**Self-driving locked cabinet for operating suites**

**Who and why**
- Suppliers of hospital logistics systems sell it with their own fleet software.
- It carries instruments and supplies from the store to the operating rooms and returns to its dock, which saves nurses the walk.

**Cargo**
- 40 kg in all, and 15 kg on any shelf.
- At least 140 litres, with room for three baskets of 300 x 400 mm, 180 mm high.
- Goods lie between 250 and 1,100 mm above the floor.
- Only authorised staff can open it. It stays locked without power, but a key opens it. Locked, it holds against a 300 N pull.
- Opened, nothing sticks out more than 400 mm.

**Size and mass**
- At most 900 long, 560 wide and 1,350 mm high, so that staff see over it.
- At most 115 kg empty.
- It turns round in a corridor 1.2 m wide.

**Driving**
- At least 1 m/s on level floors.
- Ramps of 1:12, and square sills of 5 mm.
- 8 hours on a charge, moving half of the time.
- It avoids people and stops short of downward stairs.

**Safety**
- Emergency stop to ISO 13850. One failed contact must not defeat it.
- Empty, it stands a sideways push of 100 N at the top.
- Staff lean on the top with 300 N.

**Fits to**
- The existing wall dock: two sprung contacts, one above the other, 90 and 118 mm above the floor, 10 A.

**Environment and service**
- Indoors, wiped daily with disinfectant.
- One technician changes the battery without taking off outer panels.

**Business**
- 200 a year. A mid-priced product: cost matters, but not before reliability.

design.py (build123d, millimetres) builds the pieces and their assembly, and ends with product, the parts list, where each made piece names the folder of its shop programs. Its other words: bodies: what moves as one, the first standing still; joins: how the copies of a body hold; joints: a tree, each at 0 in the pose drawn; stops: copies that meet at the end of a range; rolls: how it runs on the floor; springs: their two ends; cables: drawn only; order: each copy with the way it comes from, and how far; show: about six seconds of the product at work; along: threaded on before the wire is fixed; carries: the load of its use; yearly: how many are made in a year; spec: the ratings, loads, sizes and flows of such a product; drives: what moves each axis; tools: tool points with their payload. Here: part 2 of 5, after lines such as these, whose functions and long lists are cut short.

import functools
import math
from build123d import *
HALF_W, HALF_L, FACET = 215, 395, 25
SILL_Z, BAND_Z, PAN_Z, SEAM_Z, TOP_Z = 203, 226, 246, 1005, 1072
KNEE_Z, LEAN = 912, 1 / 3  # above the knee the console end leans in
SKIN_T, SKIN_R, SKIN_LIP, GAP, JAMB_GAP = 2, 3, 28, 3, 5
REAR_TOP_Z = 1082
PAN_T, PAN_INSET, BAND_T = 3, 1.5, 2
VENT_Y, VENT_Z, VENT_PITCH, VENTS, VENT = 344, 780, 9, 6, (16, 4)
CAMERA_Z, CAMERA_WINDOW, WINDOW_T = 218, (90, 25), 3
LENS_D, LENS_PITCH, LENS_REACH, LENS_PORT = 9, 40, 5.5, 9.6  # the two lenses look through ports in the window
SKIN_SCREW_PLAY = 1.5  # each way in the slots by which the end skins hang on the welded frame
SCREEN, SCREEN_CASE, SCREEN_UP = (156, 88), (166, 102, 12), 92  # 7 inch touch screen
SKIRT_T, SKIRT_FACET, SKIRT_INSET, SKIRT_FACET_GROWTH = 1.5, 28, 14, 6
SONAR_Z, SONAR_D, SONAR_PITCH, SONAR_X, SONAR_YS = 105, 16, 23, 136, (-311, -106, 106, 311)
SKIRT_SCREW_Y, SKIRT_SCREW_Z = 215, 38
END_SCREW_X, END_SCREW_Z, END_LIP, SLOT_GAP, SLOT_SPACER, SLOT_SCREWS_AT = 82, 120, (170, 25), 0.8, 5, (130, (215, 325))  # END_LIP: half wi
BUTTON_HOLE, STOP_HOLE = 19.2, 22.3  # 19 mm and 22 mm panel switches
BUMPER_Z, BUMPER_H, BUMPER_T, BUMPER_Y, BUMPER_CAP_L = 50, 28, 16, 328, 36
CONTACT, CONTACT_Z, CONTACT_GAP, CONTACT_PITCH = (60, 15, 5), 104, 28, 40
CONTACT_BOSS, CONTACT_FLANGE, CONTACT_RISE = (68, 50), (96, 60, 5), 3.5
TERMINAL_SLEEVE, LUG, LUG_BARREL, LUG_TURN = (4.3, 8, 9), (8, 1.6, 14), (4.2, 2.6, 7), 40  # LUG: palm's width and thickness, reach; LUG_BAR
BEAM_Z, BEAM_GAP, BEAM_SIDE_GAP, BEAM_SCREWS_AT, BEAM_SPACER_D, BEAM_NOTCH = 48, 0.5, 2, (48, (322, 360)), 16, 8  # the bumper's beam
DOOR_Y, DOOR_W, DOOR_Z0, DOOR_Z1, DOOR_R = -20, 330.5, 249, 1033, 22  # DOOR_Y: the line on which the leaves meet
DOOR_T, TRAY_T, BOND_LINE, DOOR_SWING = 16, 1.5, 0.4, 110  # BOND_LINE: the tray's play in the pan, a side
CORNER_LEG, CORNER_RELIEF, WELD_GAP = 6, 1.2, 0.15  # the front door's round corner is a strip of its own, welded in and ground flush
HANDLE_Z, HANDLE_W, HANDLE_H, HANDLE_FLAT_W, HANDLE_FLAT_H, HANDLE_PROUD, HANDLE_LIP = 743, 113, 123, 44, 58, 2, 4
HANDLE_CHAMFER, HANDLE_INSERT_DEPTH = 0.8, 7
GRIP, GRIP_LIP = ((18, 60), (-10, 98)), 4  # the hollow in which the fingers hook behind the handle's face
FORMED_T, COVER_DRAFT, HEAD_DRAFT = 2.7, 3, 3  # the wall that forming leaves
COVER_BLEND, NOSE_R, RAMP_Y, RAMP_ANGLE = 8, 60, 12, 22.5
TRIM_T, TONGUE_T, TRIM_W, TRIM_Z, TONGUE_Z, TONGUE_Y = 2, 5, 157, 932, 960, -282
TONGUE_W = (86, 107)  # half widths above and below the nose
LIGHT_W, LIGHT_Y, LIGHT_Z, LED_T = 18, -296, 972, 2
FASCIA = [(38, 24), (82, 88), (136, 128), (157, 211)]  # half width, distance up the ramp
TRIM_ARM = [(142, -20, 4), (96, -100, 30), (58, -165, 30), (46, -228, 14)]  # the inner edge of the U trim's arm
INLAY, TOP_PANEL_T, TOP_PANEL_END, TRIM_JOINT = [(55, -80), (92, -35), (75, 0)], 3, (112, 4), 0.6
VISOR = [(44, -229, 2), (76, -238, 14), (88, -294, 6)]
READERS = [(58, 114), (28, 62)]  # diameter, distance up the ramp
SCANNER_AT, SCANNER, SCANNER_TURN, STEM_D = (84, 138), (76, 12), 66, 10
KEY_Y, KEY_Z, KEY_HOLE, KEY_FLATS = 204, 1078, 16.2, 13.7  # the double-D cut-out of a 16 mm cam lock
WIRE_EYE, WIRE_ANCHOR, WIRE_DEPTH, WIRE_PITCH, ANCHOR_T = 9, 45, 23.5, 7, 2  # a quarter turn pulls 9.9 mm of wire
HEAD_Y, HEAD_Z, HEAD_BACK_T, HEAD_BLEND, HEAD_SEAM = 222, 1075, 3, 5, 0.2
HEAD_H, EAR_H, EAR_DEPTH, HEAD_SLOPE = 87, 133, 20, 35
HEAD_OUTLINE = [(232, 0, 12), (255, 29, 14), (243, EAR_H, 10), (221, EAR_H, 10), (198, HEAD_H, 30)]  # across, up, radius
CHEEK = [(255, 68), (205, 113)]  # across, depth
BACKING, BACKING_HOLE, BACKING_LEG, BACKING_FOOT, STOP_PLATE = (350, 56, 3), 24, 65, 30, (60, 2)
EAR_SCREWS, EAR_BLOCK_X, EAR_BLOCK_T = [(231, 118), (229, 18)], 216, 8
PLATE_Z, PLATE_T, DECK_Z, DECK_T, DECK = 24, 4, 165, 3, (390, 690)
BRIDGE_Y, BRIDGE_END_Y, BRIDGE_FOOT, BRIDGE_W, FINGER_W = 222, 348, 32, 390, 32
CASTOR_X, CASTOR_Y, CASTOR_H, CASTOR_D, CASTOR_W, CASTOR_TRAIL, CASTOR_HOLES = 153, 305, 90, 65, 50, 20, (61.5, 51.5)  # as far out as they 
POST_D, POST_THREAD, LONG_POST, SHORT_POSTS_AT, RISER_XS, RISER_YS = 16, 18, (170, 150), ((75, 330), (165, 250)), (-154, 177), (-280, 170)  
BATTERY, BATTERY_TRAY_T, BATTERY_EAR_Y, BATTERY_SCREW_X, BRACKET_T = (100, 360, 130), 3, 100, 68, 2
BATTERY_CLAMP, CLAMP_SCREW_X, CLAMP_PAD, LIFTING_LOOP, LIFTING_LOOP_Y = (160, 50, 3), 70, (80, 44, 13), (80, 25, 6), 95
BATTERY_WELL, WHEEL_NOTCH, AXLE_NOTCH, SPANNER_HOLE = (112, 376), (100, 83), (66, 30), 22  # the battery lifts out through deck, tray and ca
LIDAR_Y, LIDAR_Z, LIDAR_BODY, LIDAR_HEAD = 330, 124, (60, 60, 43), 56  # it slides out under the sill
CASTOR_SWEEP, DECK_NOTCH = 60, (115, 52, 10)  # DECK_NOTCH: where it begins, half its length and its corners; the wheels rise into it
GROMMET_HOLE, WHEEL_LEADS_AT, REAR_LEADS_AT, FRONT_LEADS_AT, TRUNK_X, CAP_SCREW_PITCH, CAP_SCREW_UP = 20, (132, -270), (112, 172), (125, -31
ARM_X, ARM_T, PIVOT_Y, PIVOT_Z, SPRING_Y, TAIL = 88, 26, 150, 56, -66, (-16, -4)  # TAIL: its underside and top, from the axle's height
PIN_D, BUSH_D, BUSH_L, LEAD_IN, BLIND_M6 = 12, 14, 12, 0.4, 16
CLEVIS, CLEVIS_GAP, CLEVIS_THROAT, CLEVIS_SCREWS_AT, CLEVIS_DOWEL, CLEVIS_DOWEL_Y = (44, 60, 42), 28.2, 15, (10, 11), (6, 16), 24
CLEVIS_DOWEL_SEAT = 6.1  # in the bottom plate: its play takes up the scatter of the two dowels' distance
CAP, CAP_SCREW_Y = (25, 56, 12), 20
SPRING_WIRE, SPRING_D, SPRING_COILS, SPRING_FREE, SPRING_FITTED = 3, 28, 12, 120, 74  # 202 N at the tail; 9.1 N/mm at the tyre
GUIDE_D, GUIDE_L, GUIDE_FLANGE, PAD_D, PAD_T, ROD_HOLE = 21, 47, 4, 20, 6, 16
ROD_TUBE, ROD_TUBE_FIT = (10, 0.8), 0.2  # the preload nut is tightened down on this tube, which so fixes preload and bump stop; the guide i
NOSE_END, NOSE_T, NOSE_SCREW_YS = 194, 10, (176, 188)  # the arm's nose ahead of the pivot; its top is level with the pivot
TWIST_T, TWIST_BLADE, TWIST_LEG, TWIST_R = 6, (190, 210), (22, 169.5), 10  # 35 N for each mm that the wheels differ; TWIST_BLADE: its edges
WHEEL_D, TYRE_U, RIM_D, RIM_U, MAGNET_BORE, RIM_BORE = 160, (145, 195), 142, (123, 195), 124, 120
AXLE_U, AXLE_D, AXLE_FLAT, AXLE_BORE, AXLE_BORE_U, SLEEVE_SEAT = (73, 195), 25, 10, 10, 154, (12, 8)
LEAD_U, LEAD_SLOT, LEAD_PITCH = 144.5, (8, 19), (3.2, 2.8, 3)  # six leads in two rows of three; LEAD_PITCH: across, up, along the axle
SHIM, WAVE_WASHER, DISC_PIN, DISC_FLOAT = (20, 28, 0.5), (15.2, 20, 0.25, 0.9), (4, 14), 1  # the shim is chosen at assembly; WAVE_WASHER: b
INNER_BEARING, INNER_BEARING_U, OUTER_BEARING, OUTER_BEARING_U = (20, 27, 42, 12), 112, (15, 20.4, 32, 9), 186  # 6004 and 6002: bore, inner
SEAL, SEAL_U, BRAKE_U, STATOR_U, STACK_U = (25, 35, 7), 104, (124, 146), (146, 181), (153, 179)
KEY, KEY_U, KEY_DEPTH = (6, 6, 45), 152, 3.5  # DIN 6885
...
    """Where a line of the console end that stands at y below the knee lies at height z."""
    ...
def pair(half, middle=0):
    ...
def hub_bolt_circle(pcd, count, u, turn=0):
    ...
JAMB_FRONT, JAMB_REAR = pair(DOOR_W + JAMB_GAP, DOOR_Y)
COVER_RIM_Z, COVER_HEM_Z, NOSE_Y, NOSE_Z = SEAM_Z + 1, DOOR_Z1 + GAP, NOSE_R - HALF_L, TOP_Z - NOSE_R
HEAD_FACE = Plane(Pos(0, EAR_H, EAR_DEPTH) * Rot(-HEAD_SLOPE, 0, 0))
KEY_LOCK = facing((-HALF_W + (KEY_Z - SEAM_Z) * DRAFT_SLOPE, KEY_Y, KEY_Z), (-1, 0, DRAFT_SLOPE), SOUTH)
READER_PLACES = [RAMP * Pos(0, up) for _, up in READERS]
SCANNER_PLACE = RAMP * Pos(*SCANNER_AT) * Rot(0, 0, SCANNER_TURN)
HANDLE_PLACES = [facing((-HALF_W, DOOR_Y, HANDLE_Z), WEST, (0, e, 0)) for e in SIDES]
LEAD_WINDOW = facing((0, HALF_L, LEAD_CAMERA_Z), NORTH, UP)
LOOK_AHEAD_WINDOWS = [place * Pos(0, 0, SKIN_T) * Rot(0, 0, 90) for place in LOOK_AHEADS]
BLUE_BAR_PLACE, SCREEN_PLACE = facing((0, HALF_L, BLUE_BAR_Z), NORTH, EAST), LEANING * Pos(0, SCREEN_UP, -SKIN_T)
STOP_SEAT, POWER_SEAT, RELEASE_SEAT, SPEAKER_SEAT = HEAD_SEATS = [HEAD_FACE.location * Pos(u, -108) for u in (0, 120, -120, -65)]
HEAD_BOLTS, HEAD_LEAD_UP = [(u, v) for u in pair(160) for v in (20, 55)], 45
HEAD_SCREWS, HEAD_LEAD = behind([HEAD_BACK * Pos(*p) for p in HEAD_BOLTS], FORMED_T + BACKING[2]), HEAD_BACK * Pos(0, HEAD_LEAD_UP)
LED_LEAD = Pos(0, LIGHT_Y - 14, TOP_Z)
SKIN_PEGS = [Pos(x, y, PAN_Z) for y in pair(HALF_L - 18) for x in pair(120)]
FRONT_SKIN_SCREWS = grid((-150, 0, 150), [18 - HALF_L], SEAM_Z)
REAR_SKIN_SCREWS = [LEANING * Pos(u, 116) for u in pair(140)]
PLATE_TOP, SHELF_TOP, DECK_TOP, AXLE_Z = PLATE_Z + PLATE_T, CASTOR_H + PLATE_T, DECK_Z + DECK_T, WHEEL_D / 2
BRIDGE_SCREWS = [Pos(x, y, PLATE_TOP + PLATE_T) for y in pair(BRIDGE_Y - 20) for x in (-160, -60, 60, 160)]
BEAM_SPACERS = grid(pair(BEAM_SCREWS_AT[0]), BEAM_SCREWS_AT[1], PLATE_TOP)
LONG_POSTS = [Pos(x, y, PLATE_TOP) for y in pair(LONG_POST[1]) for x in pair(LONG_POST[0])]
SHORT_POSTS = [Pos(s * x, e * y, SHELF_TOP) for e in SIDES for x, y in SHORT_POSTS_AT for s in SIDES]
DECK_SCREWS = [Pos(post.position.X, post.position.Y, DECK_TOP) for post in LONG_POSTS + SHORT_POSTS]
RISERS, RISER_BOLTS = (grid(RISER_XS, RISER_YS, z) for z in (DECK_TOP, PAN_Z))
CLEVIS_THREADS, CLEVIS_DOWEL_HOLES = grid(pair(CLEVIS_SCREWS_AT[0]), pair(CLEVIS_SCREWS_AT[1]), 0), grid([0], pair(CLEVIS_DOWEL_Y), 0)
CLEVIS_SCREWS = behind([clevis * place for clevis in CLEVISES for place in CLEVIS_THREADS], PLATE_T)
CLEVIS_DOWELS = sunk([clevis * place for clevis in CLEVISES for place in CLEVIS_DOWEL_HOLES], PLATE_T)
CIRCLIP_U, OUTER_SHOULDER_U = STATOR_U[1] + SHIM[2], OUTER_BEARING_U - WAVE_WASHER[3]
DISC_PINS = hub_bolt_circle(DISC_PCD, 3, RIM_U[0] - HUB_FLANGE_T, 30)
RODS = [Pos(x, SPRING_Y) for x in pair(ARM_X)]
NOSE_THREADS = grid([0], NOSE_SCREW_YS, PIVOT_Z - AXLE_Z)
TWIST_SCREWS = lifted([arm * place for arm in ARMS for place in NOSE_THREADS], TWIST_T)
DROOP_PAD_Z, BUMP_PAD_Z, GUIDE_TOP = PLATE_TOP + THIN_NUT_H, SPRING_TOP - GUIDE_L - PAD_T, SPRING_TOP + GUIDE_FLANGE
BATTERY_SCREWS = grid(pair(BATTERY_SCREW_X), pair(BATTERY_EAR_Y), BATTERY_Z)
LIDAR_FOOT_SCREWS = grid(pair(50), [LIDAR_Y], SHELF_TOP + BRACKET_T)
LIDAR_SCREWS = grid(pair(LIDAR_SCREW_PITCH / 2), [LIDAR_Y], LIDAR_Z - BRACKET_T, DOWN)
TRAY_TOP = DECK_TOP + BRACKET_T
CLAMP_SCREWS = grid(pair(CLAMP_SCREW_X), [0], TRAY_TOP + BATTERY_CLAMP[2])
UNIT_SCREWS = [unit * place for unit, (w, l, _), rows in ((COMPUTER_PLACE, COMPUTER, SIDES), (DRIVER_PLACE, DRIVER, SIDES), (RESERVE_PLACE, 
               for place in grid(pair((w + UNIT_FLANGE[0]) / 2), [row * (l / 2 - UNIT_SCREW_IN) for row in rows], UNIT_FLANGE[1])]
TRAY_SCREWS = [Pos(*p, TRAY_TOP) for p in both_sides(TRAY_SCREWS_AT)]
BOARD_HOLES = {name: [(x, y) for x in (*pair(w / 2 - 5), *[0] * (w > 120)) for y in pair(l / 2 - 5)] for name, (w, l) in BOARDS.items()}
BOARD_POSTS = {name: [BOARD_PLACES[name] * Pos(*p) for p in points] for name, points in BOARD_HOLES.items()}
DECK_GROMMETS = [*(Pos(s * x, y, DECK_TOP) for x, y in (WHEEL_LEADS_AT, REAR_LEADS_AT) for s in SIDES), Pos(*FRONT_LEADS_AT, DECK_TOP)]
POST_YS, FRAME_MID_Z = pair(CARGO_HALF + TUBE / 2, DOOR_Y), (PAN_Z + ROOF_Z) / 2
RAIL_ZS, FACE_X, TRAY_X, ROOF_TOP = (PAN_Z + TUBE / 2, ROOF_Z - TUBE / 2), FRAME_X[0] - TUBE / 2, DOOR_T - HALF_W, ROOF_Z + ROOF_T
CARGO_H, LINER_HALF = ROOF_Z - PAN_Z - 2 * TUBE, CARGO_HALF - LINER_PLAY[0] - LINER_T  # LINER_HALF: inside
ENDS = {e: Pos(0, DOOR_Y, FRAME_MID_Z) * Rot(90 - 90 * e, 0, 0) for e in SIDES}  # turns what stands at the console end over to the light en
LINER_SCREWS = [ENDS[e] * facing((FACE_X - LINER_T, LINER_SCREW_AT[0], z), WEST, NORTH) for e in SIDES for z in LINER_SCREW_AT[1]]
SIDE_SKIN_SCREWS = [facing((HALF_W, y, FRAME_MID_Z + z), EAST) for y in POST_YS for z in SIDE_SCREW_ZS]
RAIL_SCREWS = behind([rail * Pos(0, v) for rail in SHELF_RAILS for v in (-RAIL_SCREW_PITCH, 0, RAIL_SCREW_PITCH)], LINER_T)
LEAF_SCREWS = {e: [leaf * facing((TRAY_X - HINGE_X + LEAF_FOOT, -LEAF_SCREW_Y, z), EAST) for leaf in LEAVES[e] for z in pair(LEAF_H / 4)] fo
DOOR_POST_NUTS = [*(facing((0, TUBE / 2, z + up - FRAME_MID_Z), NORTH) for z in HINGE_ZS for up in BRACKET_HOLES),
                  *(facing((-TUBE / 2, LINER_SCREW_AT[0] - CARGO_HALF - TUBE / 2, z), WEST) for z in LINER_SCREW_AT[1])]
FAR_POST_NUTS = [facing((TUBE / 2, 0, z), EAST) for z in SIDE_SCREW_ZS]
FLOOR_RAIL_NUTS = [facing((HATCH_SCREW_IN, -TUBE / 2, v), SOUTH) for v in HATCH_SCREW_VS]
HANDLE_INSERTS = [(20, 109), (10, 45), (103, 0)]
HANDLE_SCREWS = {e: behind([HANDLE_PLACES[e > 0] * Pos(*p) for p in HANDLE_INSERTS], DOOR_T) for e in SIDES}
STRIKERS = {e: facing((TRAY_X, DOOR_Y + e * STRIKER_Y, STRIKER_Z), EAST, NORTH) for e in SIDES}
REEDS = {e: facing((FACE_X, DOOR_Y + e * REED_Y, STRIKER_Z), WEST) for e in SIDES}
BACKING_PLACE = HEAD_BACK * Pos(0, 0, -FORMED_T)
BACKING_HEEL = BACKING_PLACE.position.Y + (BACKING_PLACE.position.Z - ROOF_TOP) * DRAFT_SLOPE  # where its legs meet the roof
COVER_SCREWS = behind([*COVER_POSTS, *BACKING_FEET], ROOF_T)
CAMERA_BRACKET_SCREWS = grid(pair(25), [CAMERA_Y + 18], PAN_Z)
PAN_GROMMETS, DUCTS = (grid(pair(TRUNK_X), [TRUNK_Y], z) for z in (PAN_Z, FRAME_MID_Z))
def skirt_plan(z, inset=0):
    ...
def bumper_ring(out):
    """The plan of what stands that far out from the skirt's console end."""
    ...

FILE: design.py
def make_bumper():
    with BuildPart() as edge:
        extrude(bumper_ring(BUMPER_T - 1), BUMPER_H / 2 - 1, both=True)
        fillet(edge.edges().filter_by(Plane.XY).filter_by(lambda e: e.center().Y > 1), 8)
        extrude(bumper_ring(0), BUMPER_H, both=True, mode=Mode.SUBTRACT)
        split(bisect_by=Plane.XZ.offset(-BUMPER_Y), keep=Keep.BOTTOM)
    return edge.part


def make_bumper_beam():
    """It lies right behind the bumper, from corner to corner, and takes a blow to the bottom plate; the end panel only flexes across the gap."""
    (x, facet_y, _), (facet_x, y, _) = skirt_plan(BEAM_Z, SKIRT_T + BEAM_GAP)[3:5]
    (screw_x, (near, _)), more, wing = BEAM_SCREWS_AT, BEAM_SIDE_GAP - BEAM_GAP, CASTOR_Y + 40
    with BuildPart() as beam:
        with BuildSketch(Plane.XY.offset(BEAM_Z)):
            add(rounded(both_sides([(screw_x + 18, near - 16, 6), (CASTOR_X - 43, wing, 0), (x - more, wing), (x - more, facet_y + more), (facet_x, y)]), 3))
            with Locations(*((u, CASTOR_Y) for u in pair(CASTOR_X))):
                Circle(CASTOR_SWEEP, mode=Mode.SUBTRACT)
            with Locations(*((u, y) for u in pair(SONAR_X))):  # for the cliff sensors' leads
                SlotOverall(2 * BEAM_NOTCH, BEAM_NOTCH, rotation=90, mode=Mode.SUBTRACT)
        extrude(amount=PLATE_T)
        nut_holes("Bumper beam nut")
    return beam.part


def make_bumper_cap():
    with BuildPart() as cap:
        Box(BUMPER_CAP_L, BUMPER_H + 2, BUMPER_T + 2, align=STANDING)
        fillet(cap.edges().group_by(Axis.Z)[-1] + cap.edges().filter_by(Axis.Z), 9)
        holes([Pos(e * CAP_SCREW_PITCH / 2, CAP_SCREW_UP) for e in SIDES], 4, 8)  # for M3 inserts
    return cap.part


# Cabinet skins
def make_floor_pan():
    """The cabinet's floor; its flanges are the white sill."""
    rim = octagon(HALF_W - PAN_INSET, HALF_L - PAN_INSET, FACET - 1, PAN_Z)
    with BuildPart() as pan:
        add(folded([rim, *(wall(rim[k - 1], rim[k], SILL_Z, PAN_Z) for k in range(8))], PAN_T))
        with BuildSketch(Plane.XZ.offset(HALF_L)):
            with Locations((0, CAMERA_Z)):
                SlotOverall(CAMERA_WINDOW[0] - 8, CAMERA_WINDOW[1] - 7)
        extrude(amount=-6, mode=Mode.SUBTRACT)
        holes(RISER_BOLTS, CLEAR[8], 4)
        nut_holes("Peg nut")
        window(*PAN_OPENING, 10, (PAN_Z - PAN_T, PAN_Z))
        holes(CAMERA_BRACKET_SCREWS, CLEAR[4], 4)
        holes(PAN_GROMMETS, GROMMET_HOLE, 4)
    return pan.part


def band(end):
    """Half of the blue band, bent hot round one end of the sill."""
    out = BAND_T - PAN_INSET
    rim = octagon(HALF_W + out, HALF_L + out, FACET, 0)
    a, b, c, d = (rim[k] for k in ((7, 0, 1, 2) if end < 0 else (3, 4, 5, 6)))
    path = [(a[0], DOOR_Y + end * 0.25), a, b, c, d, (d[0], DOOR_Y + end * 0.25)]
    return folded([wall(p, q, BAND_Z, PAN_Z) for p, q in zip(path, path[1:])], BAND_T)


def make_front_band():
    with BuildPart() as strip:
        add(band(-1))
        with BuildSketch(Plane.XZ.offset(HALF_L + 2)):
            with Locations((0, CAMERA_Z)):
                SlotOverall(CAMERA_WINDOW[0] + 1, CAMERA_WINDOW[1] + 1)
        extrude(amount=-6, mode=Mode.SUBTRACT)
    return strip.part


def make_rear_band():
    with BuildPart() as strip:
        add(band(1))
    return strip.part


def make_look_ahead_window():
    with BuildPart() as pane:
        with BuildSketch():
            SlotOverall(*CAMERA_WINDOW)
        extrude(amount=WINDOW_T)
    return pane.part


def make_camera_window():
    with BuildPart() as pane:
        add(make_look_ahead_window())
        with GridLocations(LENS_PITCH, 0, 2, 1):
            Hole(LENS_PORT / 2)
    return pane.part


def make_front_skin():
    """The bend reliefs at its corners are welded shut and ground flush."""
    rim, low, high = octagon(HALF_W, HALF_L, FACET, 0), PAN_Z + 0.5, SEAM_Z
    panel = wall(rim[0], rim[1], PAN_Z, SEAM_Z)
    with BuildPart() as skin:
        add(folded([panel, wall(rim[1], rim[2], low, high), wall(rim[7], rim[0], low, high),
                    wall(rim[2], (HALF_W, JAMB_FRONT), low, high), wall((-HALF_W, JAMB_FRONT), rim[7], low, high),
                    flange(panel[0], panel[1], (0, SKIN_LIP, 0), 4, 4), flange(panel[2], panel[3], (0, SKIN_LIP, 0), 2.5, 2.5)], SKIN_T, SKIN_R))
        holes(SKIN_PEGS, HEADS[SOCKET][4][0] + 0.6, 3)
        slots(FRONT_SKIN_SCREWS, CLEAR[4], SKIN_SCREW_PLAY, 3, 90)
    return skin.part


def make_rear_skin():
    """Its facets and sides are mitred at the knee; the mitres are welded and ground flush."""
    x, y, low = HALF_W - FACET, HALF_L - FACET, PAN_Z + 0.5
    panel = wall((x, HALF_L), (-x, HALF_L), PAN_Z, KNEE_Z)
    at = lambda x, y, z: (x, leaning(y, z), z)
    faces = [panel, [at(x, HALF_L, KNEE_Z), at(-x, HALF_L, KNEE_Z), at(-x, HALF_L, REAR_TOP_Z), at(x, HALF_L, REAR_TOP_Z)]]
    for s in SIDES:
        faces += [wall((s * x, HALF_L), (s * HALF_W, y), low, KNEE_Z),
                  [at(s * x, HALF_L, KNEE_Z), at(s * HALF_W, y, KNEE_Z), at(s * HALF_W, y, REAR_TOP_Z), at(s * x, HALF_L, REAR_TOP_Z)],
                  [at(s * HALF_W, y, KNEE_Z), at(s * HALF_W, JAMB_REAR, KNEE_Z), at(s * HALF_W, JAMB_REAR, HEAD_Z + 2), at(s * HALF_W, y, REAR_TOP_Z)],
                  wall((s * HALF_W, y), (s * HALF_W, JAMB_REAR), low, KNEE_Z)]
    with BuildPart() as skin:
        add(folded([*faces, flange(*panel[:2], (0, -SKIN_LIP, 0), 4, 4), flange(*faces[1][2:], (0, -18, 0), 4, 4)], SKIN_T, SKIN_R))
        for s in SIDES:
            with BuildSketch(Plane.YZ.offset(s * HALF_W)):
                with Locations((VENT_Y, VENT_Z)), GridLocations(0, VENT_PITCH, 1, VENTS):
                    SlotOverall(*VENT)
            extrude(amount=3, both=True, mode=Mode.SUBTRACT)
        holes(SKIN_PEGS, HEADS[SOCKET][4][0] + 0.6, 3)
        slots(REAR_SKIN_SCREWS, CLEAR[4], SKIN_SCREW_PLAY, 3, 90)
        holes([BLUE_BAR_PLACE], 8, 3)
        for place in (LEAD_WINDOW, *LOOK_AHEAD_WINDOWS):
            with BuildSketch(Plane(place)):
                SlotOverall(CAMERA_WINDOW[0] - 8, CAMERA_WINDOW[1] - 7)
            extrude(amount=-SKIN_T, mode=Mode.SUBTRACT)
        with BuildSketch(Plane(SCREEN_PLACE)):
            RectangleRounded(*SCREEN, 3)
        extrude(amount=SKIN_T, mode=Mode.SUBTRACT)
    return skin.part


def make_side_skin():
    front, rear = DOOR_Y - DOOR_W, DOOR_Y + DOOR_W
    with BuildPart() as skin:
        outline = rounded([(front, DOOR_Z0, 2), (rear, DOOR_Z0, 2), (rear, KNEE_Z, 0), (leaning(rear, DOOR_Z1), DOOR_Z1, 2), (front, DOOR_Z1, DOOR_R)])
        extrude(Plane.YZ.offset(HALF_W) * outline, -SKIN_T)
        holes(SIDE_SKIN_SCREWS, CLEAR[6], 3)  # wide, to set its joints even
    return skin.part


# Doors: an outer pan, whose corners are welded and ground, and an inner tray, bonded along their flanges
def door_corners(end, inset, x):
    """Outline of a leaf in the plane x, from the foot of its meeting edge round by the hinge side."""
    meet, hinge, low, high = DOOR_Y + end * (GAP / 2 + inset), DOOR_Y + end * (DOOR_W - inset), DOOR_Z0 + inset, DOOR_Z1 - inset
    corner = [(hinge, high)] if end < 0 else [(hinge, KNEE_Z - inset / 6), (hinge - LEAN * (high - KNEE_Z + inset / 6), high)]
    return [(x, y, z) for y, z in [(meet, low), (hinge, low), *corner, (meet, high)]]


def door_pan(end):
    rim, depth = door_corners(end, 0, -HALF_W), (DOOR_T, 0, 0)
    place = Plane(HANDLE_PLACES[end > 0])
    notch = [place.from_local_coords(p) for p in handle_outline(HANDLE_LIP - 0.3)][::-end]
    ease = DOOR_R + CORNER_LEG + CORNER_RELIEF if end < 0 else 0
    flanges = [flange(rim[0], rim[1], depth), flange(rim[1], rim[2], depth, 0, ease), flange(rim[-2], rim[-1], depth, ease, 0),
               flange(rim[-1], notch[0], depth, 0, HANDLE_LIP + 1), flange(notch[-1], rim[0], depth, HANDLE_LIP + 1, 0)]
    if end > 0:
        flanges.append(flange(rim[2], rim[3], depth))
    return folded([[*rim, *notch][::-end], *flanges], SKIN_T)


def round_corner(corner, radius, t):
    """Rounds the upper corner of the front leaf's face, where it has no flanges."""
    (x, y, z), reach = corner, radius + CORNER_LEG
    block((x, x + t), (y, y + reach), (z - reach, z), Mode.SUBTRACT)
    extrude(Plane.YZ.offset(x) * rounded([(y, z, radius), (y, z - reach), (y + reach, z - reach), (y + reach, z)]), t)


def make_front_door_pan():
    with BuildPart() as pan:
        add(door_pan(-1))
        round_corner(door_corners(-1, 0, -HALF_W)[2], DOOR_R, SKIN_T)
    return pan.part


def make_door_corner():
    """It carries the pan's flanges round the corner."""
    (x, y, z), reach = door_corners(-1, 0, SKIN_T - HALF_W)[2], DOOR_R + CORNER_LEG + CORNER_RELIEF - WELD_GAP
    path = [(y, z - reach), (y, z), (y + reach, z)]
    with BuildPart() as strip:
        add(folded([[(x, *a), (TRAY_X, *a), (TRAY_X, *b), (x, *b)] for a, b in zip(path, path[1:])], SKIN_T, DOOR_R - SKIN_T))
    return strip.part


def make_rear_door_pan():
    with BuildPart() as pan:
        add(door_pan(1))
    return pan.part


def door_tray(end):
    """It goes in with play all round, and is set down on the pan's lower flange; a gap-filling adhesive takes up the rest."""
    rim, depth = [(x, y, z - BOND_LINE) for x, y, z in door_corners(end, SKIN_T + BOND_LINE, DOOR_T - HALF_W)], (2 * SKIN_T + 0.5 - DOOR_T, 0, 0)
    upper, lower = ((*rim[0][:2], HANDLE_Z + s * (HANDLE_H + 2)) for s in (1, -1))
    radius = DOOR_R - SKIN_T - BOND_LINE
    ease = radius + CORNER_LEG + CORNER_RELIEF if end < 0 else 0
    flanges = [flange(rim[0], rim[1], depth), flange(rim[1], rim[2], depth, 0, ease), flange(rim[-2], rim[-1], depth, ease, 0), flange(rim[-1], upper, depth), flange(lower, rim[0], depth)]
    with BuildPart() as tray:
        add(folded([rim[::end], *flanges, *([flange(rim[2], rim[3], depth)] if end > 0 else [])], TRAY_T))
        if end < 0:
            round_corner(rim[2], radius, -TRAY_T)
        holes(LEAF_SCREWS[end], CLEAR[4], 8)
        holes(HANDLE_SCREWS[end], CLEAR[3], 3)
        holes([STRIKERS[end]], CLEAR[5], 3)
    return tray.part


def make_front_door_tray():
    return door_tray(-1)


def make_rear_door_tray():
    return door_tray(1)


def handle_outline(inset):
    slant = inset * 0.4
    half = [(GAP / 2, HANDLE_H - inset), (HANDLE_FLAT_W - slant, HANDLE_H - inset), (HANDLE_W - inset, HANDLE_FLAT_H - slant)]
    return [*half, *((u, -v) for u, v in reversed(half))]


def make_handle():
    """Half an octagon with an undercut finger pocket; the two handles are one piece, turned round."""
    deep = DOOR_T - TRAY_T
    with BuildPart() as handle:
        extrude(rounded([(u, v, 0 if u < GAP else 10) for u, v in handle_outline(0)]), HANDLE_PROUD)
        chamfer(handle.edges().group_by(Axis.Z)[-1], HANDLE_CHAMFER)
        extrude(rounded([(u, v, 0 if u < GAP else 8) for u, v in handle_outline(HANDLE_LIP)]), -deep)
        pocket = rounded([(12, -112), (40, -112), (97, -57), (97, 50), (54, 98), (44, 98), (44, 32), (12, 0)], 4)
        extrude(pocket, deep, both=True, mode=Mode.SUBTRACT)
        window(*GRIP, 8, (-deep, HANDLE_PROUD - GRIP_LIP))
        holes([Pos(u, v, -deep) for u, v in HANDLE_INSERTS], 4, HANDLE_INSERT_DEPTH)  # for M3 inserts
    return handle.part


# Top cover: vacuum formed, with a rounded nose, faceted edges and the console's ramp
def cover_profile(x, inset):
    low, far, slope = SEAM_Z - 60, HALF_L, math.tan(math.radians(RAMP_ANGLE))
    top, foot = TOP_Z - inset, RAMP_Y + inset * math.tan(math.radians(RAMP_ANGLE / 2))
    corners = [(inset - HALF_L, low, 0), (far, low, 0), (far, top + slope * (far - foot), 0), (foot, top, 30 + inset), (inset - HALF_L, top, NOSE_R - inset)]
    return (Plane.YZ.offset(x) * rounded(corners)).face()


@functools.cache
def cover_body(inset):
    """The cover's outer shape, or the one that lies inset further in."""
    flat, over, lean = HALF_W - FACET - inset * (math.sqrt(2) - 1), FACET + 10, math.tan(math.radians(COVER_DRAFT))
    half_width = lambda z: HALF_W - inset - (z - SEAM_Z) * lean
    low, high = SEAM_Z - 50, HEAD_Z + EAR_H + 50
    with BuildPart() as body:
        loft([cover_profile(-flat - over, inset + over), cover_profile(-flat, inset), cover_profile(flat, inset), cover_profile(flat + over, inset + over)], ruled=True)
        extrude(Plane.XZ * rounded(both_sides([(half_width(low), low), (half_width(high), high)])), 2 * HALF_L, both=True, mode=Mode.INTERSECT)
        creases = [e for e in body.edges() if abs(e.position_at(0).X - e.position_at(1).X) < 9 and low + 1 < e.center().Z and e.center().Y < HALF_L - 1]
        fillet(creases, COVER_BLEND - inset)
        riser = lambda z: HEAD_Y - inset - (z - HEAD_Z) * lean
        back = lambda z: leaning(JAMB_REAR - 1 - inset * math.hypot(1, LEAN), z)
        ledge = TOP_Z - inset
        stern = [(back(low - 9), low - 9, 0), (back(ledge), ledge, COVER_BLEND - inset), (riser(ledge), ledge, 3 + inset), (riser(high), high, 0), (2 * HALF_L, high, 0), (2 * HALF_L, low - 9, 0)]
        extrude(Plane.YZ * rounded(stern), HALF_L, both=True, mode=Mode.SUBTRACT)
        fresh = [e for e in body.edges(Select.LAST) if e.center().Y > HEAD_Y - 15 and min(e.position_at(t).Y for t in (0, 1)) > HEAD_Y - 15 and e.center().Z > low + 1]
        fillet([e for e in fresh if abs(e.center().X) > 1 or e.center().Z > HEAD_Z + 50], 6 - inset)
    return body.part

def key_hole(place):
    """The cam lock's cut-out, whose flats keep the barrel from turning."""
    with BuildSketch(Plane(place), mode=Mode.PRIVATE) as double_d:
        Circle(KEY_HOLE / 2)
        Rectangle(KEY_HOLE + 1, KEY_FLATS, mode=Mode.INTERSECT)
    extrude(double_d.sketch, FORMED_T + ANCHOR_T + 1, both=True, mode=Mode.SUBTRACT)


def make_top_cover():
    doorway = rounded([(JAMB_FRONT, 0, 0), (HALF_L, 0, 0), (HALF_L, COVER_HEM_Z, 0), (JAMB_FRONT, COVER_HEM_Z, DOOR_R + GAP)])
    with BuildPart() as cover:
        add(cover_body(0))
        add(cover_body(FORMED_T), mode=Mode.SUBTRACT)
        split(bisect_by=Plane.XY.offset(COVER_RIM_Z), keep=Keep.TOP)
        extrude(Plane.YZ * doorway, HALF_W + 1, both=True, mode=Mode.SUBTRACT)
        key_hole(KEY_LOCK)
        holes([*READER_PLACES, SCANNER_PLACE], STEM_D + 1, 5)
        holes(HEAD_SCREWS, CLEAR[4], 6)
        holes([HEAD_LEAD], BACKING_HOLE, 5)
        holes([LED_LEAD], 6, 5)
    return cover.part


def make_cover_post():
    """A hollow cone whose wide flange is bonded under the top cover, in a jig; its foot takes an M4 insert."""
    (cone, flange_d), (foot, neck), wall_t, high = COVER_POST, COVER_POST_FOOT, COVER_POST_WALL, TOP_Z - FORMED_T - ROOF_TOP
    with BuildPart() as post:
        revolve(Plane.XZ * rounded([(d / 2, z, r) for d, z, r in (
            (4.8, 0, 0), (foot, 0, 0), (foot + 0.4, neck, 0), (cone, high - wall_t, wall_t / 2), (flange_d - 0.1, high - wall_t, 0), (flange_d, high, 0),
            (cone + 1 - 2 * wall_t, high, wall_t), (foot + 0.4 - 2 * wall_t, neck, 1), (4.8, neck, 0))]), Axis.Z)
    return post.part


def make_cover_prop():
    """It comes down on the roof plate when someone leans on the top."""
    with BuildPart() as prop:
        Box(COVER_PROP, COVER_PROP, TOP_Z - FORMED_T - ROOF_TOP - COVER_PROP_GAP, align=STANDING)
    return prop.part


def make_wire_anchor():
    """Bonded inside the top cover, it holds the key lock's barrel by its flats; the sheaths of the two release wires bear on its leg."""
    with BuildPart() as anchor:
        add(strip_of([(-11, -FORMED_T), (WIRE_ANCHOR, -FORMED_T), (WIRE_ANCHOR, -WIRE_DEPTH - 6)], 24, ANCHOR_T))
        key_hole(Pos(0, 0))
        holes([facing((WIRE_ANCHOR, y, -WIRE_DEPTH), EAST) for y in pair(WIRE_PITCH / 2)], 2, 2)
    return anchor.part


def over_nose(top, front, widths, t, lift=0):
    """Sheet bent hot over the nose: an outline on the flat top, one on the front, and between them a strip whose half width runs from the first of widths to the second."""
    sections = []
    for k in range(5):
        turn = math.radians(22.5 * k)
        out, half = Vector(0, -math.sin(turn), math.cos(turn)), widths[0] + (widths[1] - widths[0]) * k / 4
        sections.append(Wire.make_polygon([Vector(x, NOSE_Y, NOSE_Z) + out * (NOSE_R + rise) for x, rise in ((-half, -5), (half, -5), (half, 15), (-half, 15))]))
    with BuildPart() as sheet:
        with BuildSketch(Plane.YZ):
            with Locations((NOSE_Y, NOSE_Z)):
                Circle(NOSE_R + lift + t)
                Circle(NOSE_R + lift, mode=Mode.SUBTRACT)
        extrude(amount=HALF_W, both=True)
        add(Solid.make_loft(sections), mode=Mode.INTERSECT)
        extrude(Plane.XY.offset(TOP_Z + lift) * rounded(both_sides([(widths[0], NOSE_Y, 0), *top])), t)
        extrude(Plane.XZ.offset(HALF_L + lift) * rounded(both_sides([(widths[1], NOSE_Z, 0), *front])), t)
    return sheet.part


def tongue_shape(grow, t, lift=0):
    return over_nose([(52 + grow, TONGUE_Y + grow, 20)], [(TONGUE_W[1] + grow, 998, 14), (70 + grow / 2, TONGUE_Z - grow, 14)], [w + grow for w in TONGUE_W], t, lift)


def light_shape(width, t, lift=0):
    half, spare = width / 2, (LIGHT_W - width) / 2
    return over_nose([(half, LIGHT_Y - spare, half - 1)], [(half, LIGHT_Z + spare, half - 1)], (half, half), t, lift)


def make_u_trim():
    arms = [(TRIM_W, *TRIM_ARM[0][1:]), *TRIM_ARM]
    with BuildPart() as trim:
        add(over_nose(arms, [(TRIM_W, 984, 24), (96, TRIM_Z, 24)], (TRIM_W, TRIM_W), TRIM_T))
        add(tongue_shape(0.5, TRIM_T + 2, -1), mode=Mode.SUBTRACT)
    return trim.part


def make_tongue():
    with BuildPart() as tongue:
        add(tongue_shape(0, TONGUE_T))
        add(light_shape(LIGHT_W + 0.6, TONGUE_T + 2, -1), mode=Mode.SUBTRACT)
    return tongue.part


def make_diffuser():
    with BuildPart() as diffuser:
        add(light_shape(LIGHT_W, TONGUE_T - LED_T, LED_T))
    return diffuser.part


def make_led_strip():
    with BuildPart() as strip:
        add(light_shape(10, LED_T))
    return strip.part


def make_fascia():
    with BuildPart() as fascia:
        with BuildSketch():
            add(rounded(both_sides(FASCIA), 8))
            for d, up in READERS:
                with Locations((0, up)):
                    Circle(d / 2 + 0.3, mode=Mode.SUBTRACT)
            with Locations(SCANNER_AT):
                SlotOverall(SCANNER[0] + 0.6, SCANNER[1] + 0.6, rotation=SCANNER_TURN, mode=Mode.SUBTRACT)
        extrude(amount=TRIM_T)
    return fascia.part


def make_top_panel():
    """It stands proud between the U trim's arms."""
    x, y, _ = TRIM_ARM[0]
    with BuildPart() as panel:
        with BuildSketch():
            add(rounded(both_sides([(*TOP_PANEL_END, 14), (x, y, 6), *TRIM_ARM[1:]])))
            offset(amount=-TRIM_JOINT)
        extrude(amount=TOP_PANEL_T)
    return panel.part


def make_visor():
    """The dark strip between top panel and tongue."""
    with BuildPart() as visor:
        extrude(Plane.XY.offset(TOP_Z + TRIM_T) * rounded(both_sides(VISOR)), TRIM_T)
        add(tongue_shape(0.5, TONGUE_T + 2, -1), mode=Mode.SUBTRACT)
    return visor.part


def make_inlay():
    with BuildPart() as inlay:
        extrude(rounded(both_sides(INLAY), 14), TRIM_T)
    return inlay.part


# Head: a formed shell with two ears, on a flat back
def head_outline(inset):
    outline = rounded(both_sides(HEAD_OUTLINE))
    return offset(outline, -inset, mode=Mode.PRIVATE) if inset else outline


@functools.cache
def head_body(inset):
    """The head's outer shape, or the one that lies inset further in; it runs on behind the rim."""
    over, taper = 10, math.tan(math.radians(HEAD_DRAFT))
    with BuildPart() as body:
        extrude(Plane.XY.offset(-over) * head_outline(inset - over * taper), 130, taper=HEAD_DRAFT)
        split(bisect_by=HEAD_FACE.offset(-inset), keep=Keep.BOTTOM)
        for s in SIDES:
            (x0, z0), (x1, z1) = CHEEK
            split(bisect_by=Plane(origin=(s * x0, 0, z0), z_dir=(s * (z1 - z0), 0, x0 - x1)).offset(-inset), keep=Keep.BOTTOM)
        fillet([e for e in body.edges() if min(e.position_at(t).Z for t in (0, 1)) > 0], HEAD_BLEND - inset)
    return body.part


def make_head():
    with BuildPart() as head:
        add(head_body(0))
        add(head_body(FORMED_T), mode=Mode.SUBTRACT)
        split(bisect_by=Plane.XY.offset(HEAD_SEAM), keep=Keep.TOP)
        holes([STOP_SEAT], STOP_HOLE, 4)
        holes([POWER_SEAT, RELEASE_SEAT], BUTTON_HOLE, 4)
        with Locations(SPEAKER_SEAT), PolarLocations(10, 6):
            Hole(2.5, 4)
    return head.part


def make_head_back():
    with BuildPart() as back:
        extrude(head_outline(0), HEAD_BACK_T)
        holes([Pos(*p) for p in both_sides(EAR_SCREWS)], CLEAR[4], 4)
        holes([Pos(*p) for p in HEAD_BOLTS], CLEAR[4], 4)
        holes([Pos(0, HEAD_LEAD_UP)], GROMMET_HOLE, 4)
    return back.part


def make_head_backing():
    """It lies inside the top cover under the head's bolts, and takes their load down to the roof plate on two legs."""
    x, inner, (low, high) = BACKING[0] / 2, BACKING[0] / 2 - BACKING_LEG, pair(BACKING[1] / 2, (HEAD_BOLTS[0][1] + HEAD_BOLTS[1][1]) / 2)
    heel = (BACKING_PLACE.inverse() * Pos(0, BACKING_HEEL, ROOF_TOP)).position.Y
    arch = [(BACKING_PLACE * Pos(u, v)).position for u, v in both_sides([(inner, low), (inner, heel), (x, heel), (x, high)])]
    with BuildPart() as plate:
        add(folded([arch, *(flange(*arch[k:k + 2], (0, -BACKING_FOOT, 0)) for k in (1, 5))], BACKING[2]))
        holes([BACKING_PLACE * Pos(*p) for p in HEAD_BOLTS], CLEAR[4], 4)
        holes([BACKING_PLACE * Pos(0, HEAD_LEAD_UP)], BACKING_HOLE, 4)
        nut_holes("Backing nut")
    return plate.part


def make_stop_plate():
    """The stop button's yellow ground; it spreads a blow over the shell."""
    with BuildPart() as plate:
        Cylinder(STOP_PLATE[0] / 2, STOP_PLATE[1], align=STANDING)
        Hole(STOP_HOLE / 2)
    return plate.part


def make_ear_block():
    with BuildPart() as filler:
        with BuildSketch():
            add(head_outline(FORMED_T + 0.5))
            with Locations((EAR_BLOCK_X, 0)):
                Rectangle(60, 2 * EAR_H, align=(Align.MIN, Align.CENTER), mode=Mode.INTERSECT)
        extrude(amount=EAR_BLOCK_T / 2, both=True)
        holes([Pos(*p) for p in EAR_SCREWS], 5, EAR_BLOCK_T)  # for M4 inserts
    return filler.part


# Chassis
def make_bottom_plate():
    side, bay = HALF_W - SKIRT_T, CASTOR_Y - 69
    quarter = [AXLE_NOTCH, (WHEEL_NOTCH[0], AXLE_NOTCH[1]), WHEEL_NOTCH, (side, WHEEL_NOTCH[1]), (side, bay), (104, bay), (63, bay + 41), (63, HALF_L - 20)]
    outline = [(x, y, PLATE_Z) for x, y in both_sides([*((x, -y) for x, y in reversed(quarter)), *quarter])]
    tabs = [wall((s * side, y - 16), (s * side, y + 16), PLATE_Z, SKIRT_SCREW_Z + 12) for s in SIDES for y in pair(SKIRT_SCREW_Y)]
    with BuildPart() as plate:
        add(folded([outline[::-1], *tabs], PLATE_T))
        holes([*LONG_POSTS, *BEAM_SPACERS], CLEAR[8], 5)
        holes(CLEVIS_SCREWS, CLEAR[6], 5)
        holes(CLEVIS_DOWELS, CLEVIS_DOWEL_SEAT, 5)  # reamed: they set the wheels parallel
        nut_holes("Rod foot nut", "Bridge nut", "Skirt nut", "Battery nut")
    return plate.part


def make_castor_bridge():
    """Two fingers reach out to the skirt's end."""
    x, foot, tip, (near, far) = BRIDGE_W / 2, PLATE_TOP + PLATE_T, HALF_L - SKIRT_T - PLATE_T, pair(FINGER_W / 2, END_SCREW_X)
    shelf = [(u, v, SHELF_TOP) for u, v in both_sides([(x, BRIDGE_Y), (x, BRIDGE_END_Y), (far, BRIDGE_END_Y), (far, tip), (near, tip), (near, BRIDGE_END_Y)])]
    path = [(BRIDGE_Y, SHELF_TOP), (BRIDGE_Y, foot), (BRIDGE_Y - BRIDGE_FOOT, foot)]
    fingers = [wall((s * near, tip), (s * far, tip), SHELF_TOP, END_SCREW_Z + FINGER_W / 2) for s in SIDES]
    with BuildPart() as bridge:
        add(folded([shelf, *([(x, *a), (-x, *a), (-x, *b), (x, *b)] for a, b in zip(path, path[1:])), *fingers], PLATE_T))
        nut_holes("Castor nut", "End panel nut")
        holes(BRIDGE_SCREWS, CLEAR[6], 5)
        holes(SHORT_POSTS, CLEAR[8], 5)
        holes(LIDAR_FOOT_SCREWS, 4, 8)
    return bridge.part


def make_deck():
    with BuildPart() as deck:
        with BuildSketch(Plane.XY.offset(DECK_Z)):
            RectangleRounded(*DECK, 12)
            with Locations(*((x, 0) for x in pair(DECK[0] / 2))):
                RectangleRounded(DECK[0] - 2 * DECK_NOTCH[0], 2 * DECK_NOTCH[1], DECK_NOTCH[2], mode=Mode.SUBTRACT)
            RectangleRounded(*BATTERY_WELL, 8, mode=Mode.SUBTRACT)
            with Locations(*RODS):
                Circle(SPANNER_HOLE / 2, mode=Mode.SUBTRACT)
            with Locations((0, DECK[1] / 2)):
                RectangleRounded(LIDAR_BODY[0] + 12, 104, 6, mode=Mode.SUBTRACT)
        extrude(amount=DECK_T)
        holes([*DECK_SCREWS, *RISERS], CLEAR[8], 4)
        holes(DECK_GROMMETS, GROMMET_HOLE, 4)
        holes(UNIT_SCREWS, 11, 9)  # room for the nuts under the tray
        nut_holes("Deck nut")
    return deck.part


def pillar(length):
    """A round spacer, tapped M8 at both ends."""
    with BuildPart() as post:
        Cylinder(POST_D / 2, length, align=STANDING)
        chamfer(post.edges().filter_by(GeomType.CIRCLE), 0.5)
        holes([Pos(0, 0, 0), Pos(0, 0, length)], 8, POST_THREAD)
    return post.part


def make_long_post():
    return pillar(DECK_Z - PLATE_TOP)


def make_short_post():
    return pillar(DECK_Z - SHELF_TOP)


def make_riser():
    return pillar(PAN_Z - PAN_T - DECK_TOP)


def strip_of(path, width, t):
    """A bracket of one width, bent along a path of (x, z); the metal lies to the right of the path."""
    return folded([[(a[0], -width / 2, a[1]), (b[0], -width / 2, b[1]), (b[0], width / 2, b[1]), (a[0], width / 2, a[1])] for a, b in zip(path, path[1:])], t)


def make_battery_tray():
    x, y, ear = BATTERY[0] / 2 + BATTERY_TRAY_T + 0.5, BATTERY[1] / 2 + BATTERY_TRAY_T + 2, BATTERY_SCREW_X + 10
    near, far = pair(14, BATTERY_EAR_Y)
    quarter = [(x, near), (ear, near), (ear, far), (x, far), (x, y)]
    floor = [(u, v, PLATE_TOP) for u, v in both_sides([*((u, -v) for u, v in reversed(quarter)), *quarter])]
    ends = [wall((-x, v), (x, v), PLATE_TOP, PLATE_TOP + 45) for v in pair(y)]
    sides = [wall((u, 4 - near), (u, near - 4), PLATE_TOP, PLATE_TOP + 22) for u in pair(x)]
    with BuildPart() as tray:
        add(folded([floor[::-1], *ends, *sides], BATTERY_TRAY_T))
        holes(BATTERY_SCREWS, CLEAR[5], 5)
    return tray.part


def make_battery_clamp():
    """A bar across the well, which presses the pack into its tray."""
    with BuildPart() as clamp:
        window(pair(BATTERY_CLAMP[0] / 2), pair(BATTERY_CLAMP[1] / 2), 6, (TRAY_TOP, TRAY_TOP + BATTERY_CLAMP[2]), Mode.ADD)
        holes(CLAMP_SCREWS, CLEAR[4], 4)
    return clamp.part


def make_laser_bracket():
    foot = SHELF_TOP + BRACKET_T
    with BuildPart() as bracket:
        add(Pos(0, LIDAR_Y) * strip_of([(-60, foot), (-34, foot), (-34, LIDAR_Z), (34, LIDAR_Z), (34, foot), (60, foot)], 32, BRACKET_T))
        holes([*LIDAR_FOOT_SCREWS, *LIDAR_SCREWS], CLEAR[4], 3)
    return bracket.part


def make_electronics_tray():
    with BuildPart() as tray:
        extrude(Plane.XY.offset(DECK_TOP) * rounded(both_sides(TRAY), 4), BRACKET_T)
        holes([*TRAY_SCREWS, *CLAMP_SCREWS], CLEAR[4], 6)
        nut_holes("Unit nut")
        holes([*BOARD_POSTS["power"], *BOARD_POSTS["motion"]], 4.2, BOARD_LIFT + 1)  # for M3 clinch standoffs
    return tray.part


def bare_board(name):
    with BuildPart() as board:
        Box(*BOARDS[name], BOARD_T, align=STANDING)
        holes([Pos(*p) for p in BOARD_HOLES[name]], 3.2, 3)
    return board.part


def make_power_board():
    with BuildPart() as board:
        add(bare_board("power"))
        holes([Pos(MAIN_FUSE[0], MAIN_FUSE[1] + FUSE_PEG[1])], FUSE_PEG[0], 3)
    return board.part


def make_motion_board():
    return bare_board("motion")


def make_lock_board():
    return bare_board("lock")


def make_contact_block():
    with BuildPart() as insulator:
        with BuildSketch():
            RectangleRounded(*CONTACT_FLANGE[:2], 6)
        extrude(amount=-CONTACT_FLANGE[2])
        with BuildSketch():
            RectangleRounded(*CONTACT_BOSS, 4)
        extrude(amount=CONTACT_RISE)
        with GridLocations(CONTACT_PITCH, CONTACT_GAP, 2, 2):
            Hole(CLEAR[4] / 2)
        with GridLocations(0, CONTACT_GAP, 1, 2):
            Hole(TERMINAL_SLEEVE[1] / 2 + 0.3)
        with GridLocations(CONTACT_FLANGE[0] - 14, 0, 2, 1):
            Hole(2)  # for M3 inserts
    return insulator.part


def make_charging_contact():
    """The outer screws hold it. The middle one clamps the lead's lug to it over a brass sleeve, with no plastic between."""
    with BuildPart() as pad:
        Box(*CONTACT, align=STANDING)
        with GridLocations(CONTACT_PITCH / 2, 0, 3, 1):
            Hole(2)
    return pad.part


# Suspension
def make_swing_arm():
    boss, drop, under, seat, tail_end = PIVOT_Y + 14, PIVOT_Z - AXLE_Z, 0.5 - AXLE_FLAT, AXLE_D / 2, SPRING_Y - 16
    outline = [(NOSE_END, drop - NOSE_T, 2), (NOSE_END, drop, 1), (boss, drop, 5.5), (boss - 2, drop + 14, 8), (PIVOT_Y - 15, drop + 14, 40), (24, 24, 20), (-30, 24, 14), (-48, TAIL[1], 5.5), (tail_end, TAIL[1], 2), (tail_end, TAIL[0], 2),
               (-40, TAIL[0], 4), (-34, under, 6), (40, under, 40), (PIVOT_Y - 7, drop - 14, 13)]
    with BuildPart() as arm:
        with BuildSketch(Plane.YZ):
            add(rounded(outline))
            Circle(seat, mode=Mode.SUBTRACT)
            Rectangle(AXLE_D, AXLE_D, align=(Align.CENTER, Align.MAX), mode=Mode.SUBTRACT)
            with Locations((PIVOT_Y, drop)):
                Circle(BUSH_D / 2, mode=Mode.SUBTRACT)
        extrude(amount=ARM_T / 2, both=True)
        lead_in(arm, BUSH_D)
        holes([Pos(0, SPRING_Y - 1, TAIL[0])], ROD_HOLE, 13)
        holes([Pos(0, y, under) for y in pair(CAP_SCREW_Y)], 6, BLIND_M6)
        holes(NOSE_THREADS, 6, NOSE_T + 4)
    return arm.part


def make_twist_beam():
    """A blade across the noses of both arms. It turns freely with them, and twists when one wheel rises and the other falls."""
    (rear, front), (leg, end) = TWIST_BLADE, TWIST_LEG
    inner, outer = pair(leg / 2, ARM_X)
    with BuildPart() as beam:
        extrude(Plane.XY.offset(PIVOT_Z) * rounded(both_sides([(inner, rear, TWIST_R), (inner, end), (outer, end), (outer, front, TWIST_R)]), 3), TWIST_T)
        holes(TWIST_SCREWS, CLEAR[6], TWIST_T + 1)
    return beam.part


def make_axle_clamp():
    with BuildPart() as cap:
        Box(*CAP, align=HANGING)
        with GridLocations(0, 2 * CAP_SCREW_Y, 1, 2):
            Hole(CLEAR[6] / 2)
    return cap.part


def make_clevis():
    pin_z = PIVOT_Z - PLATE_TOP
    floor = pin_z - CLEVIS_THROAT
    with BuildPart() as clevis:
        Box(*CLEVIS, align=STANDING)
        block(pair(CLEVIS_GAP / 2), pair(CLEVIS[1]), (floor, CLEVIS[2]), Mode.SUBTRACT)
        holes([facing((0, 0, pin_z), EAST)], PIN_D, CLEVIS[0])
        lead_in(clevis, PIN_D)
        holes(CLEVIS_THREADS, 6, floor)
        holes(CLEVIS_DOWEL_HOLES, CLEVIS_DOWEL[0] - PIN_PRESS, floor)
    return clevis.part


def make_pivot_pin():
    d, groove, end = PIN_D - 0.04, CLEVIS[0] / 2, CLEVIS[0] / 2 + 3
    floor, far = CIRCLIPS[PIN_D][0], groove + CIRCLIPS[PIN_D][1] + 0.1
    half = [(d, groove), (floor, groove), (floor, far), (d, far), (d, end - 0.5), (d - 1, end), (0, end)]  # grooves for DIN 471 circlips
    with BuildPart() as pin:
        turned([*((d, -z) for d, z in reversed(half)), *half])
    return pin.part


def make_spring():
    with BuildPart() as spring:
        turned([(SPRING_D, 0), (SPRING_D, SPRING_FITTED), (SPRING_D - 2 * SPRING_WIRE, SPRING_FITTED), (SPRING_D - 2 * SPRING_WIRE, 0)])
    return spring.part


def make_rod_tube():
    d, wall_t = ROD_TUBE
    return ring(d - 2 * wall_t, d, 0, GUIDE_TOP - DROOP_PAD_Z)


def make_spring_guide():
    bore = ROD_TUBE[0] + ROD_TUBE_FIT
    with BuildPart() as guide:
        turned([(bore, -GUIDE_L), (GUIDE_D - 1, -GUIDE_L), (GUIDE_D, 0.5 - GUIDE_L), (GUIDE_D, 0), (SPRING_D + 2, 0), (SPRING_D + 2, GUIDE_FLANGE), (bore, GUIDE_FLANGE)])
    return guide.part


def make_stop_pad():
    with BuildPart() as pad:
        Cylinder(PAD_D / 2, PAD_T, align=STANDING)
        Hole((ROD_TUBE[0] - ROD_TUBE_FIT) / 2)
    return pad.part


def arm_stop(face, pad_z):
    """The angle at which a face of the arm's tail meets the outer edge of a pad."""
    y, z = PIVOT_Y - SPRING_Y + PAD_D / 2, pad_z - PIVOT_Z
    return round(math.degrees(math.asin((face + AXLE_Z - PIVOT_Z) / math.hypot(y, z)) - math.atan2(z, y)), 2)


# Hub motor
def make_axle():
    start, end, d, tip, clip, shoulder = *AXLE_U, INNER_BEARING[0] - BEARING_SLIDE, OUTER_BEARING[0] - BEARING_SLIDE, CIRCLIP_U, OUTER_SHOULDER_U
    with BuildPart() as axle:
        turned([(SLEEVE_SEAT[0], start), (AXLE_D - 2, start), (AXLE_D, start + 1), (AXLE_D, INNER_BEARING_U - 0.75), (AXLE_D - 1.5, INNER_BEARING_U), (d, INNER_BEARING_U),
                (d, clip), (CIRCLIPS[20][0], clip), (CIRCLIPS[20][0], clip + CIRCLIPS[20][1] + 0.1), (d, clip + CIRCLIPS[20][1] + 0.1),
                (d, shoulder - 0.5), (d - 1, shoulder), (tip, shoulder), (tip, end - 0.5), (tip - 1, end), (0, end), (0, AXLE_BORE_U), (AXLE_BORE, AXLE_BORE_U),
                (AXLE_BORE, start + SLEEVE_SEAT[1]), (SLEEVE_SEAT[0], start + SLEEVE_SEAT[1])])
        block(pair(AXLE_D), (-AXLE_D, -AXLE_FLAT), (start, ARM_X + CAP[0] / 2), Mode.SUBTRACT)
        with BuildSketch(Plane.XZ.offset(INNER_BEARING[0] / 2)):
            with Locations((0, KEY_U)):
                SlotOverall(KEY[2], KEY[0], rotation=90)
        extrude(amount=-KEY_DEPTH, mode=Mode.SUBTRACT)
        with BuildSketch(Plane.XZ):  # the leads' way to brake and stator, long enough for their bends
            with Locations((0, LEAD_U)):
                SlotOverall(LEAD_SLOT[1], LEAD_SLOT[0], rotation=90)
        extrude(amount=-d / 2, mode=Mode.SUBTRACT)
    return axle.part


def make_hub_rim():
    start, end = RIM_U
    with BuildPart() as rim:
        turned([(MAGNET_BORE + 1, start), (RIM_D - 1, start), (RIM_D, start + 0.5), (RIM_D, end - 0.5), (RIM_D - 1, end), (RIM_BORE, end), (RIM_BORE, STACK_U[1]), (MAGNET_BORE, STACK_U[1]), (MAGNET_BORE, start + 0.5)])
        holes([*hub_bolt_circle(HUB_PCD, HUB_SCREWS, start), *hub_bolt_circle(HUB_PCD, HUB_SCREWS, end)], 4, 10)
    return rim.part


def make_inner_hub_cover():
    nose, face, seat, spigot, seat_d = SEAL_U - 1, RIM_U[0], INNER_BEARING_U, MAGNET_BORE - 0.05, INNER_BEARING[2] - BEARING_PRESS
    back, front = face - HUB_FLANGE_T, face + HUB_SPIGOT
    with BuildPart() as cover:
        turned([(SEAL[1], nose), (52, nose), (54, nose + 1), (54, back), (RIM_D, back), (RIM_D, face), (spigot, face), (spigot, front - 0.5), (spigot - 1, front),
                (seat_d + 1, front), (seat_d, front - 0.5), (seat_d, seat), (SEAL[1], seat)])
        holes(hub_bolt_circle(HUB_PCD, HUB_SCREWS, face), CLEAR[4], 8)
        holes(DISC_PINS, DISC_PIN[0] - PIN_PRESS, 8)
    return cover.part


def make_outer_hub_cover():
    face, nose, spigot, seat_d = RIM_U[1], OUTER_BEARING_U, RIM_BORE - 0.05, OUTER_BEARING[2] - BEARING_PRESS
    back, front, floor = face + HUB_FLANGE_T, face - HUB_SPIGOT, nose + OUTER_BEARING[3]
    with BuildPart() as cover:
        turned([(0, back), (0, floor + 1.5), (26, floor + 1.5), (26, floor), (seat_d, floor), (seat_d, nose + 0.5), (seat_d + 1, nose), (41, nose), (42, nose + 0.5), (42, front),
                (spigot - 1, front), (spigot, front + 0.5), (spigot, face), (RIM_D, face), (RIM_D, back - 1), (RIM_D - 2, back)])
        holes(hub_bolt_circle(HUB_PCD, HUB_SCREWS, face), CLEAR[4], 8)
    return cover.part


# Cabinet frame and cargo space. The frame is drilled for its rivet nuts once it is welded, in one jig that takes its datum from the door posts
def tube(length):
    with BuildPart() as bar:
        with BuildSketch():
            RectangleRounded(TUBE, TUBE, TUBE_R)
            Rectangle(TUBE - 2 * TUBE_WALL, TUBE - 2 * TUBE_WALL, mode=Mode.SUBTRACT)
        extrude(amount=length / 2, both=True)
    return bar.part


def rivet_nut_holes(places):
    with Locations(*places):
        CounterSinkHole(RIVET_NUT[0] / 2, RIVET_NUT[1] / 2, TUBE_WALL + 1, 90)


def make_door_post():
    with BuildPart() as post:
        add(tube(ROOF_Z - PAN_Z))
        rivet_nut_holes(DOOR_POST_NUTS)
    return post.part


def make_far_post():
    with BuildPart() as post:
        add(tube(ROOF_Z - PAN_Z))
        rivet_nut_holes(FAR_POST_NUTS)
    return post.part


def make_long_rail():
    return tube(2 * CARGO_HALF)


def make_floor_rail():
    with BuildPart() as rail:
        add(make_long_rail())
        rivet_nut_holes(FLOOR_RAIL_NUTS)
    return rail.part


def make_cross_rail():
    return tube(FRAME_X[1] - FRAME_X[0] - TUBE)

def make_roof_plate():
    """Its flanges are the header behind the doors and the upstand behind the side skin, which close the locks in; two lugs hold the rear skin."""
    lean_y, (first, step, last), (high, low) = leaning(HALF_L - SKIN_T * math.hypot(1, LEAN), ROOF_Z), UPSTAND_YS, UPSTAND_ZS
    half = lambda x: [(x - 24, 8 - HALF_L), (x, 32 - HALF_L), (x, POST_YS[1] + TUBE / 2), (165, POST_YS[1] + 40), (165, lean_y), (115, lean_y), (115, POST_YS[1] + 14)]
    plan = [*((u, v, ROOF_Z) for u, v in half(UPSTAND_X)), *((-u, v, ROOF_Z) for u, v in reversed(half(-FACE_X)))]
    header = wall((FACE_X, POST_YS[0] - TUBE / 2), (FACE_X, 250), ROOF_Z, HEADER_Z)
    upstand = [(UPSTAND_X, y, z) for y, z in ((first, ROOF_Z), (last, ROOF_Z), (last, low), (step + high - low, low), (step, high), (first, high))]
    lugs = [flange((s * 115, lean_y, ROOF_Z), (s * 165, lean_y, ROOF_Z), Vector(0, -LEAN, 1) * (LUG_Z - ROOF_Z)) for s in SIDES]
    with BuildPart() as roof:
        add(folded([plan[::-1], header, upstand, *lugs], ROOF_T))
        with BuildSketch(Plane.YZ.offset(FACE_X)):
            with Locations(*((DOOR_Y + y, STRIKER_Z) for y in pair(STRIKER_Y))):
                RectangleRounded(*STRIKER_WINDOW, 6)
        extrude(amount=ROOF_T, mode=Mode.SUBTRACT)
        nut_holes("Roof nut")
        holes(COVER_SCREWS, CLEAR[4], 4)
        holes(REEDS.values(), REED_HOLE, 4)
        holes(BOARD_POSTS["lock"], 4.2, BOARD_LIFT + 3)  # for M3 clinch standoffs
    return roof.part


def make_liner_shell():
    front, inner, back = FACE_X - LINER_T, LINER_HALF, LINER_BACK_X - LINER_T
    path = [(back, -inner), (back, inner), (front, inner), (front, CARGO_HALF + LINER_FLANGE)]
    runs = [path[:2], *([(x, s * y) for x, y in path[k:k + 2]] for k in (1, 2) for s in SIDES)]
    with BuildPart() as shell:
        add(folded([wall(*run, -CARGO_H / 2, CARGO_H / 2 - LINER_PLAY[1])[::-1] for run in runs], LINER_T))
        slots([ENDS[1].inverse() * place for place in LINER_SCREWS], CLEAR[5], LINER_PLAY[0], 2)
        holes([ENDS[1].inverse() * place for place in RAIL_SCREWS], CLEAR[5], 2)
        with BuildSketch(Plane.YZ.offset(front)):
            with Locations(*((y, z - FRAME_MID_Z) for y in pair(CARGO_HALF + LINER_FLANGE) for z in HINGE_ZS)):
                RectangleRounded(2 * LINER_NOTCH[0], LINER_NOTCH[1], 3)
        extrude(amount=LINER_T, mode=Mode.SUBTRACT)
    return shell.part


def liner_end():
    """The floor of the cargo space or, upside down, its ceiling."""
    front, back, y, z = FACE_X - LINER_T, LINER_BACK_X - LINER_T, LINER_HALF, LINER_T - CARGO_H / 2
    plate = [(front, -y, z), (back - 2, -y, z), (back, 2 - y, z), (back, y - 2, z), (back - 2, y, z), (front, y, z)]
    return folded([plate, wall((front, -CARGO_HALF - LINER_FLANGE), (front, CARGO_HALF + LINER_FLANGE), z - LINER_FLANGE, z)], LINER_T)
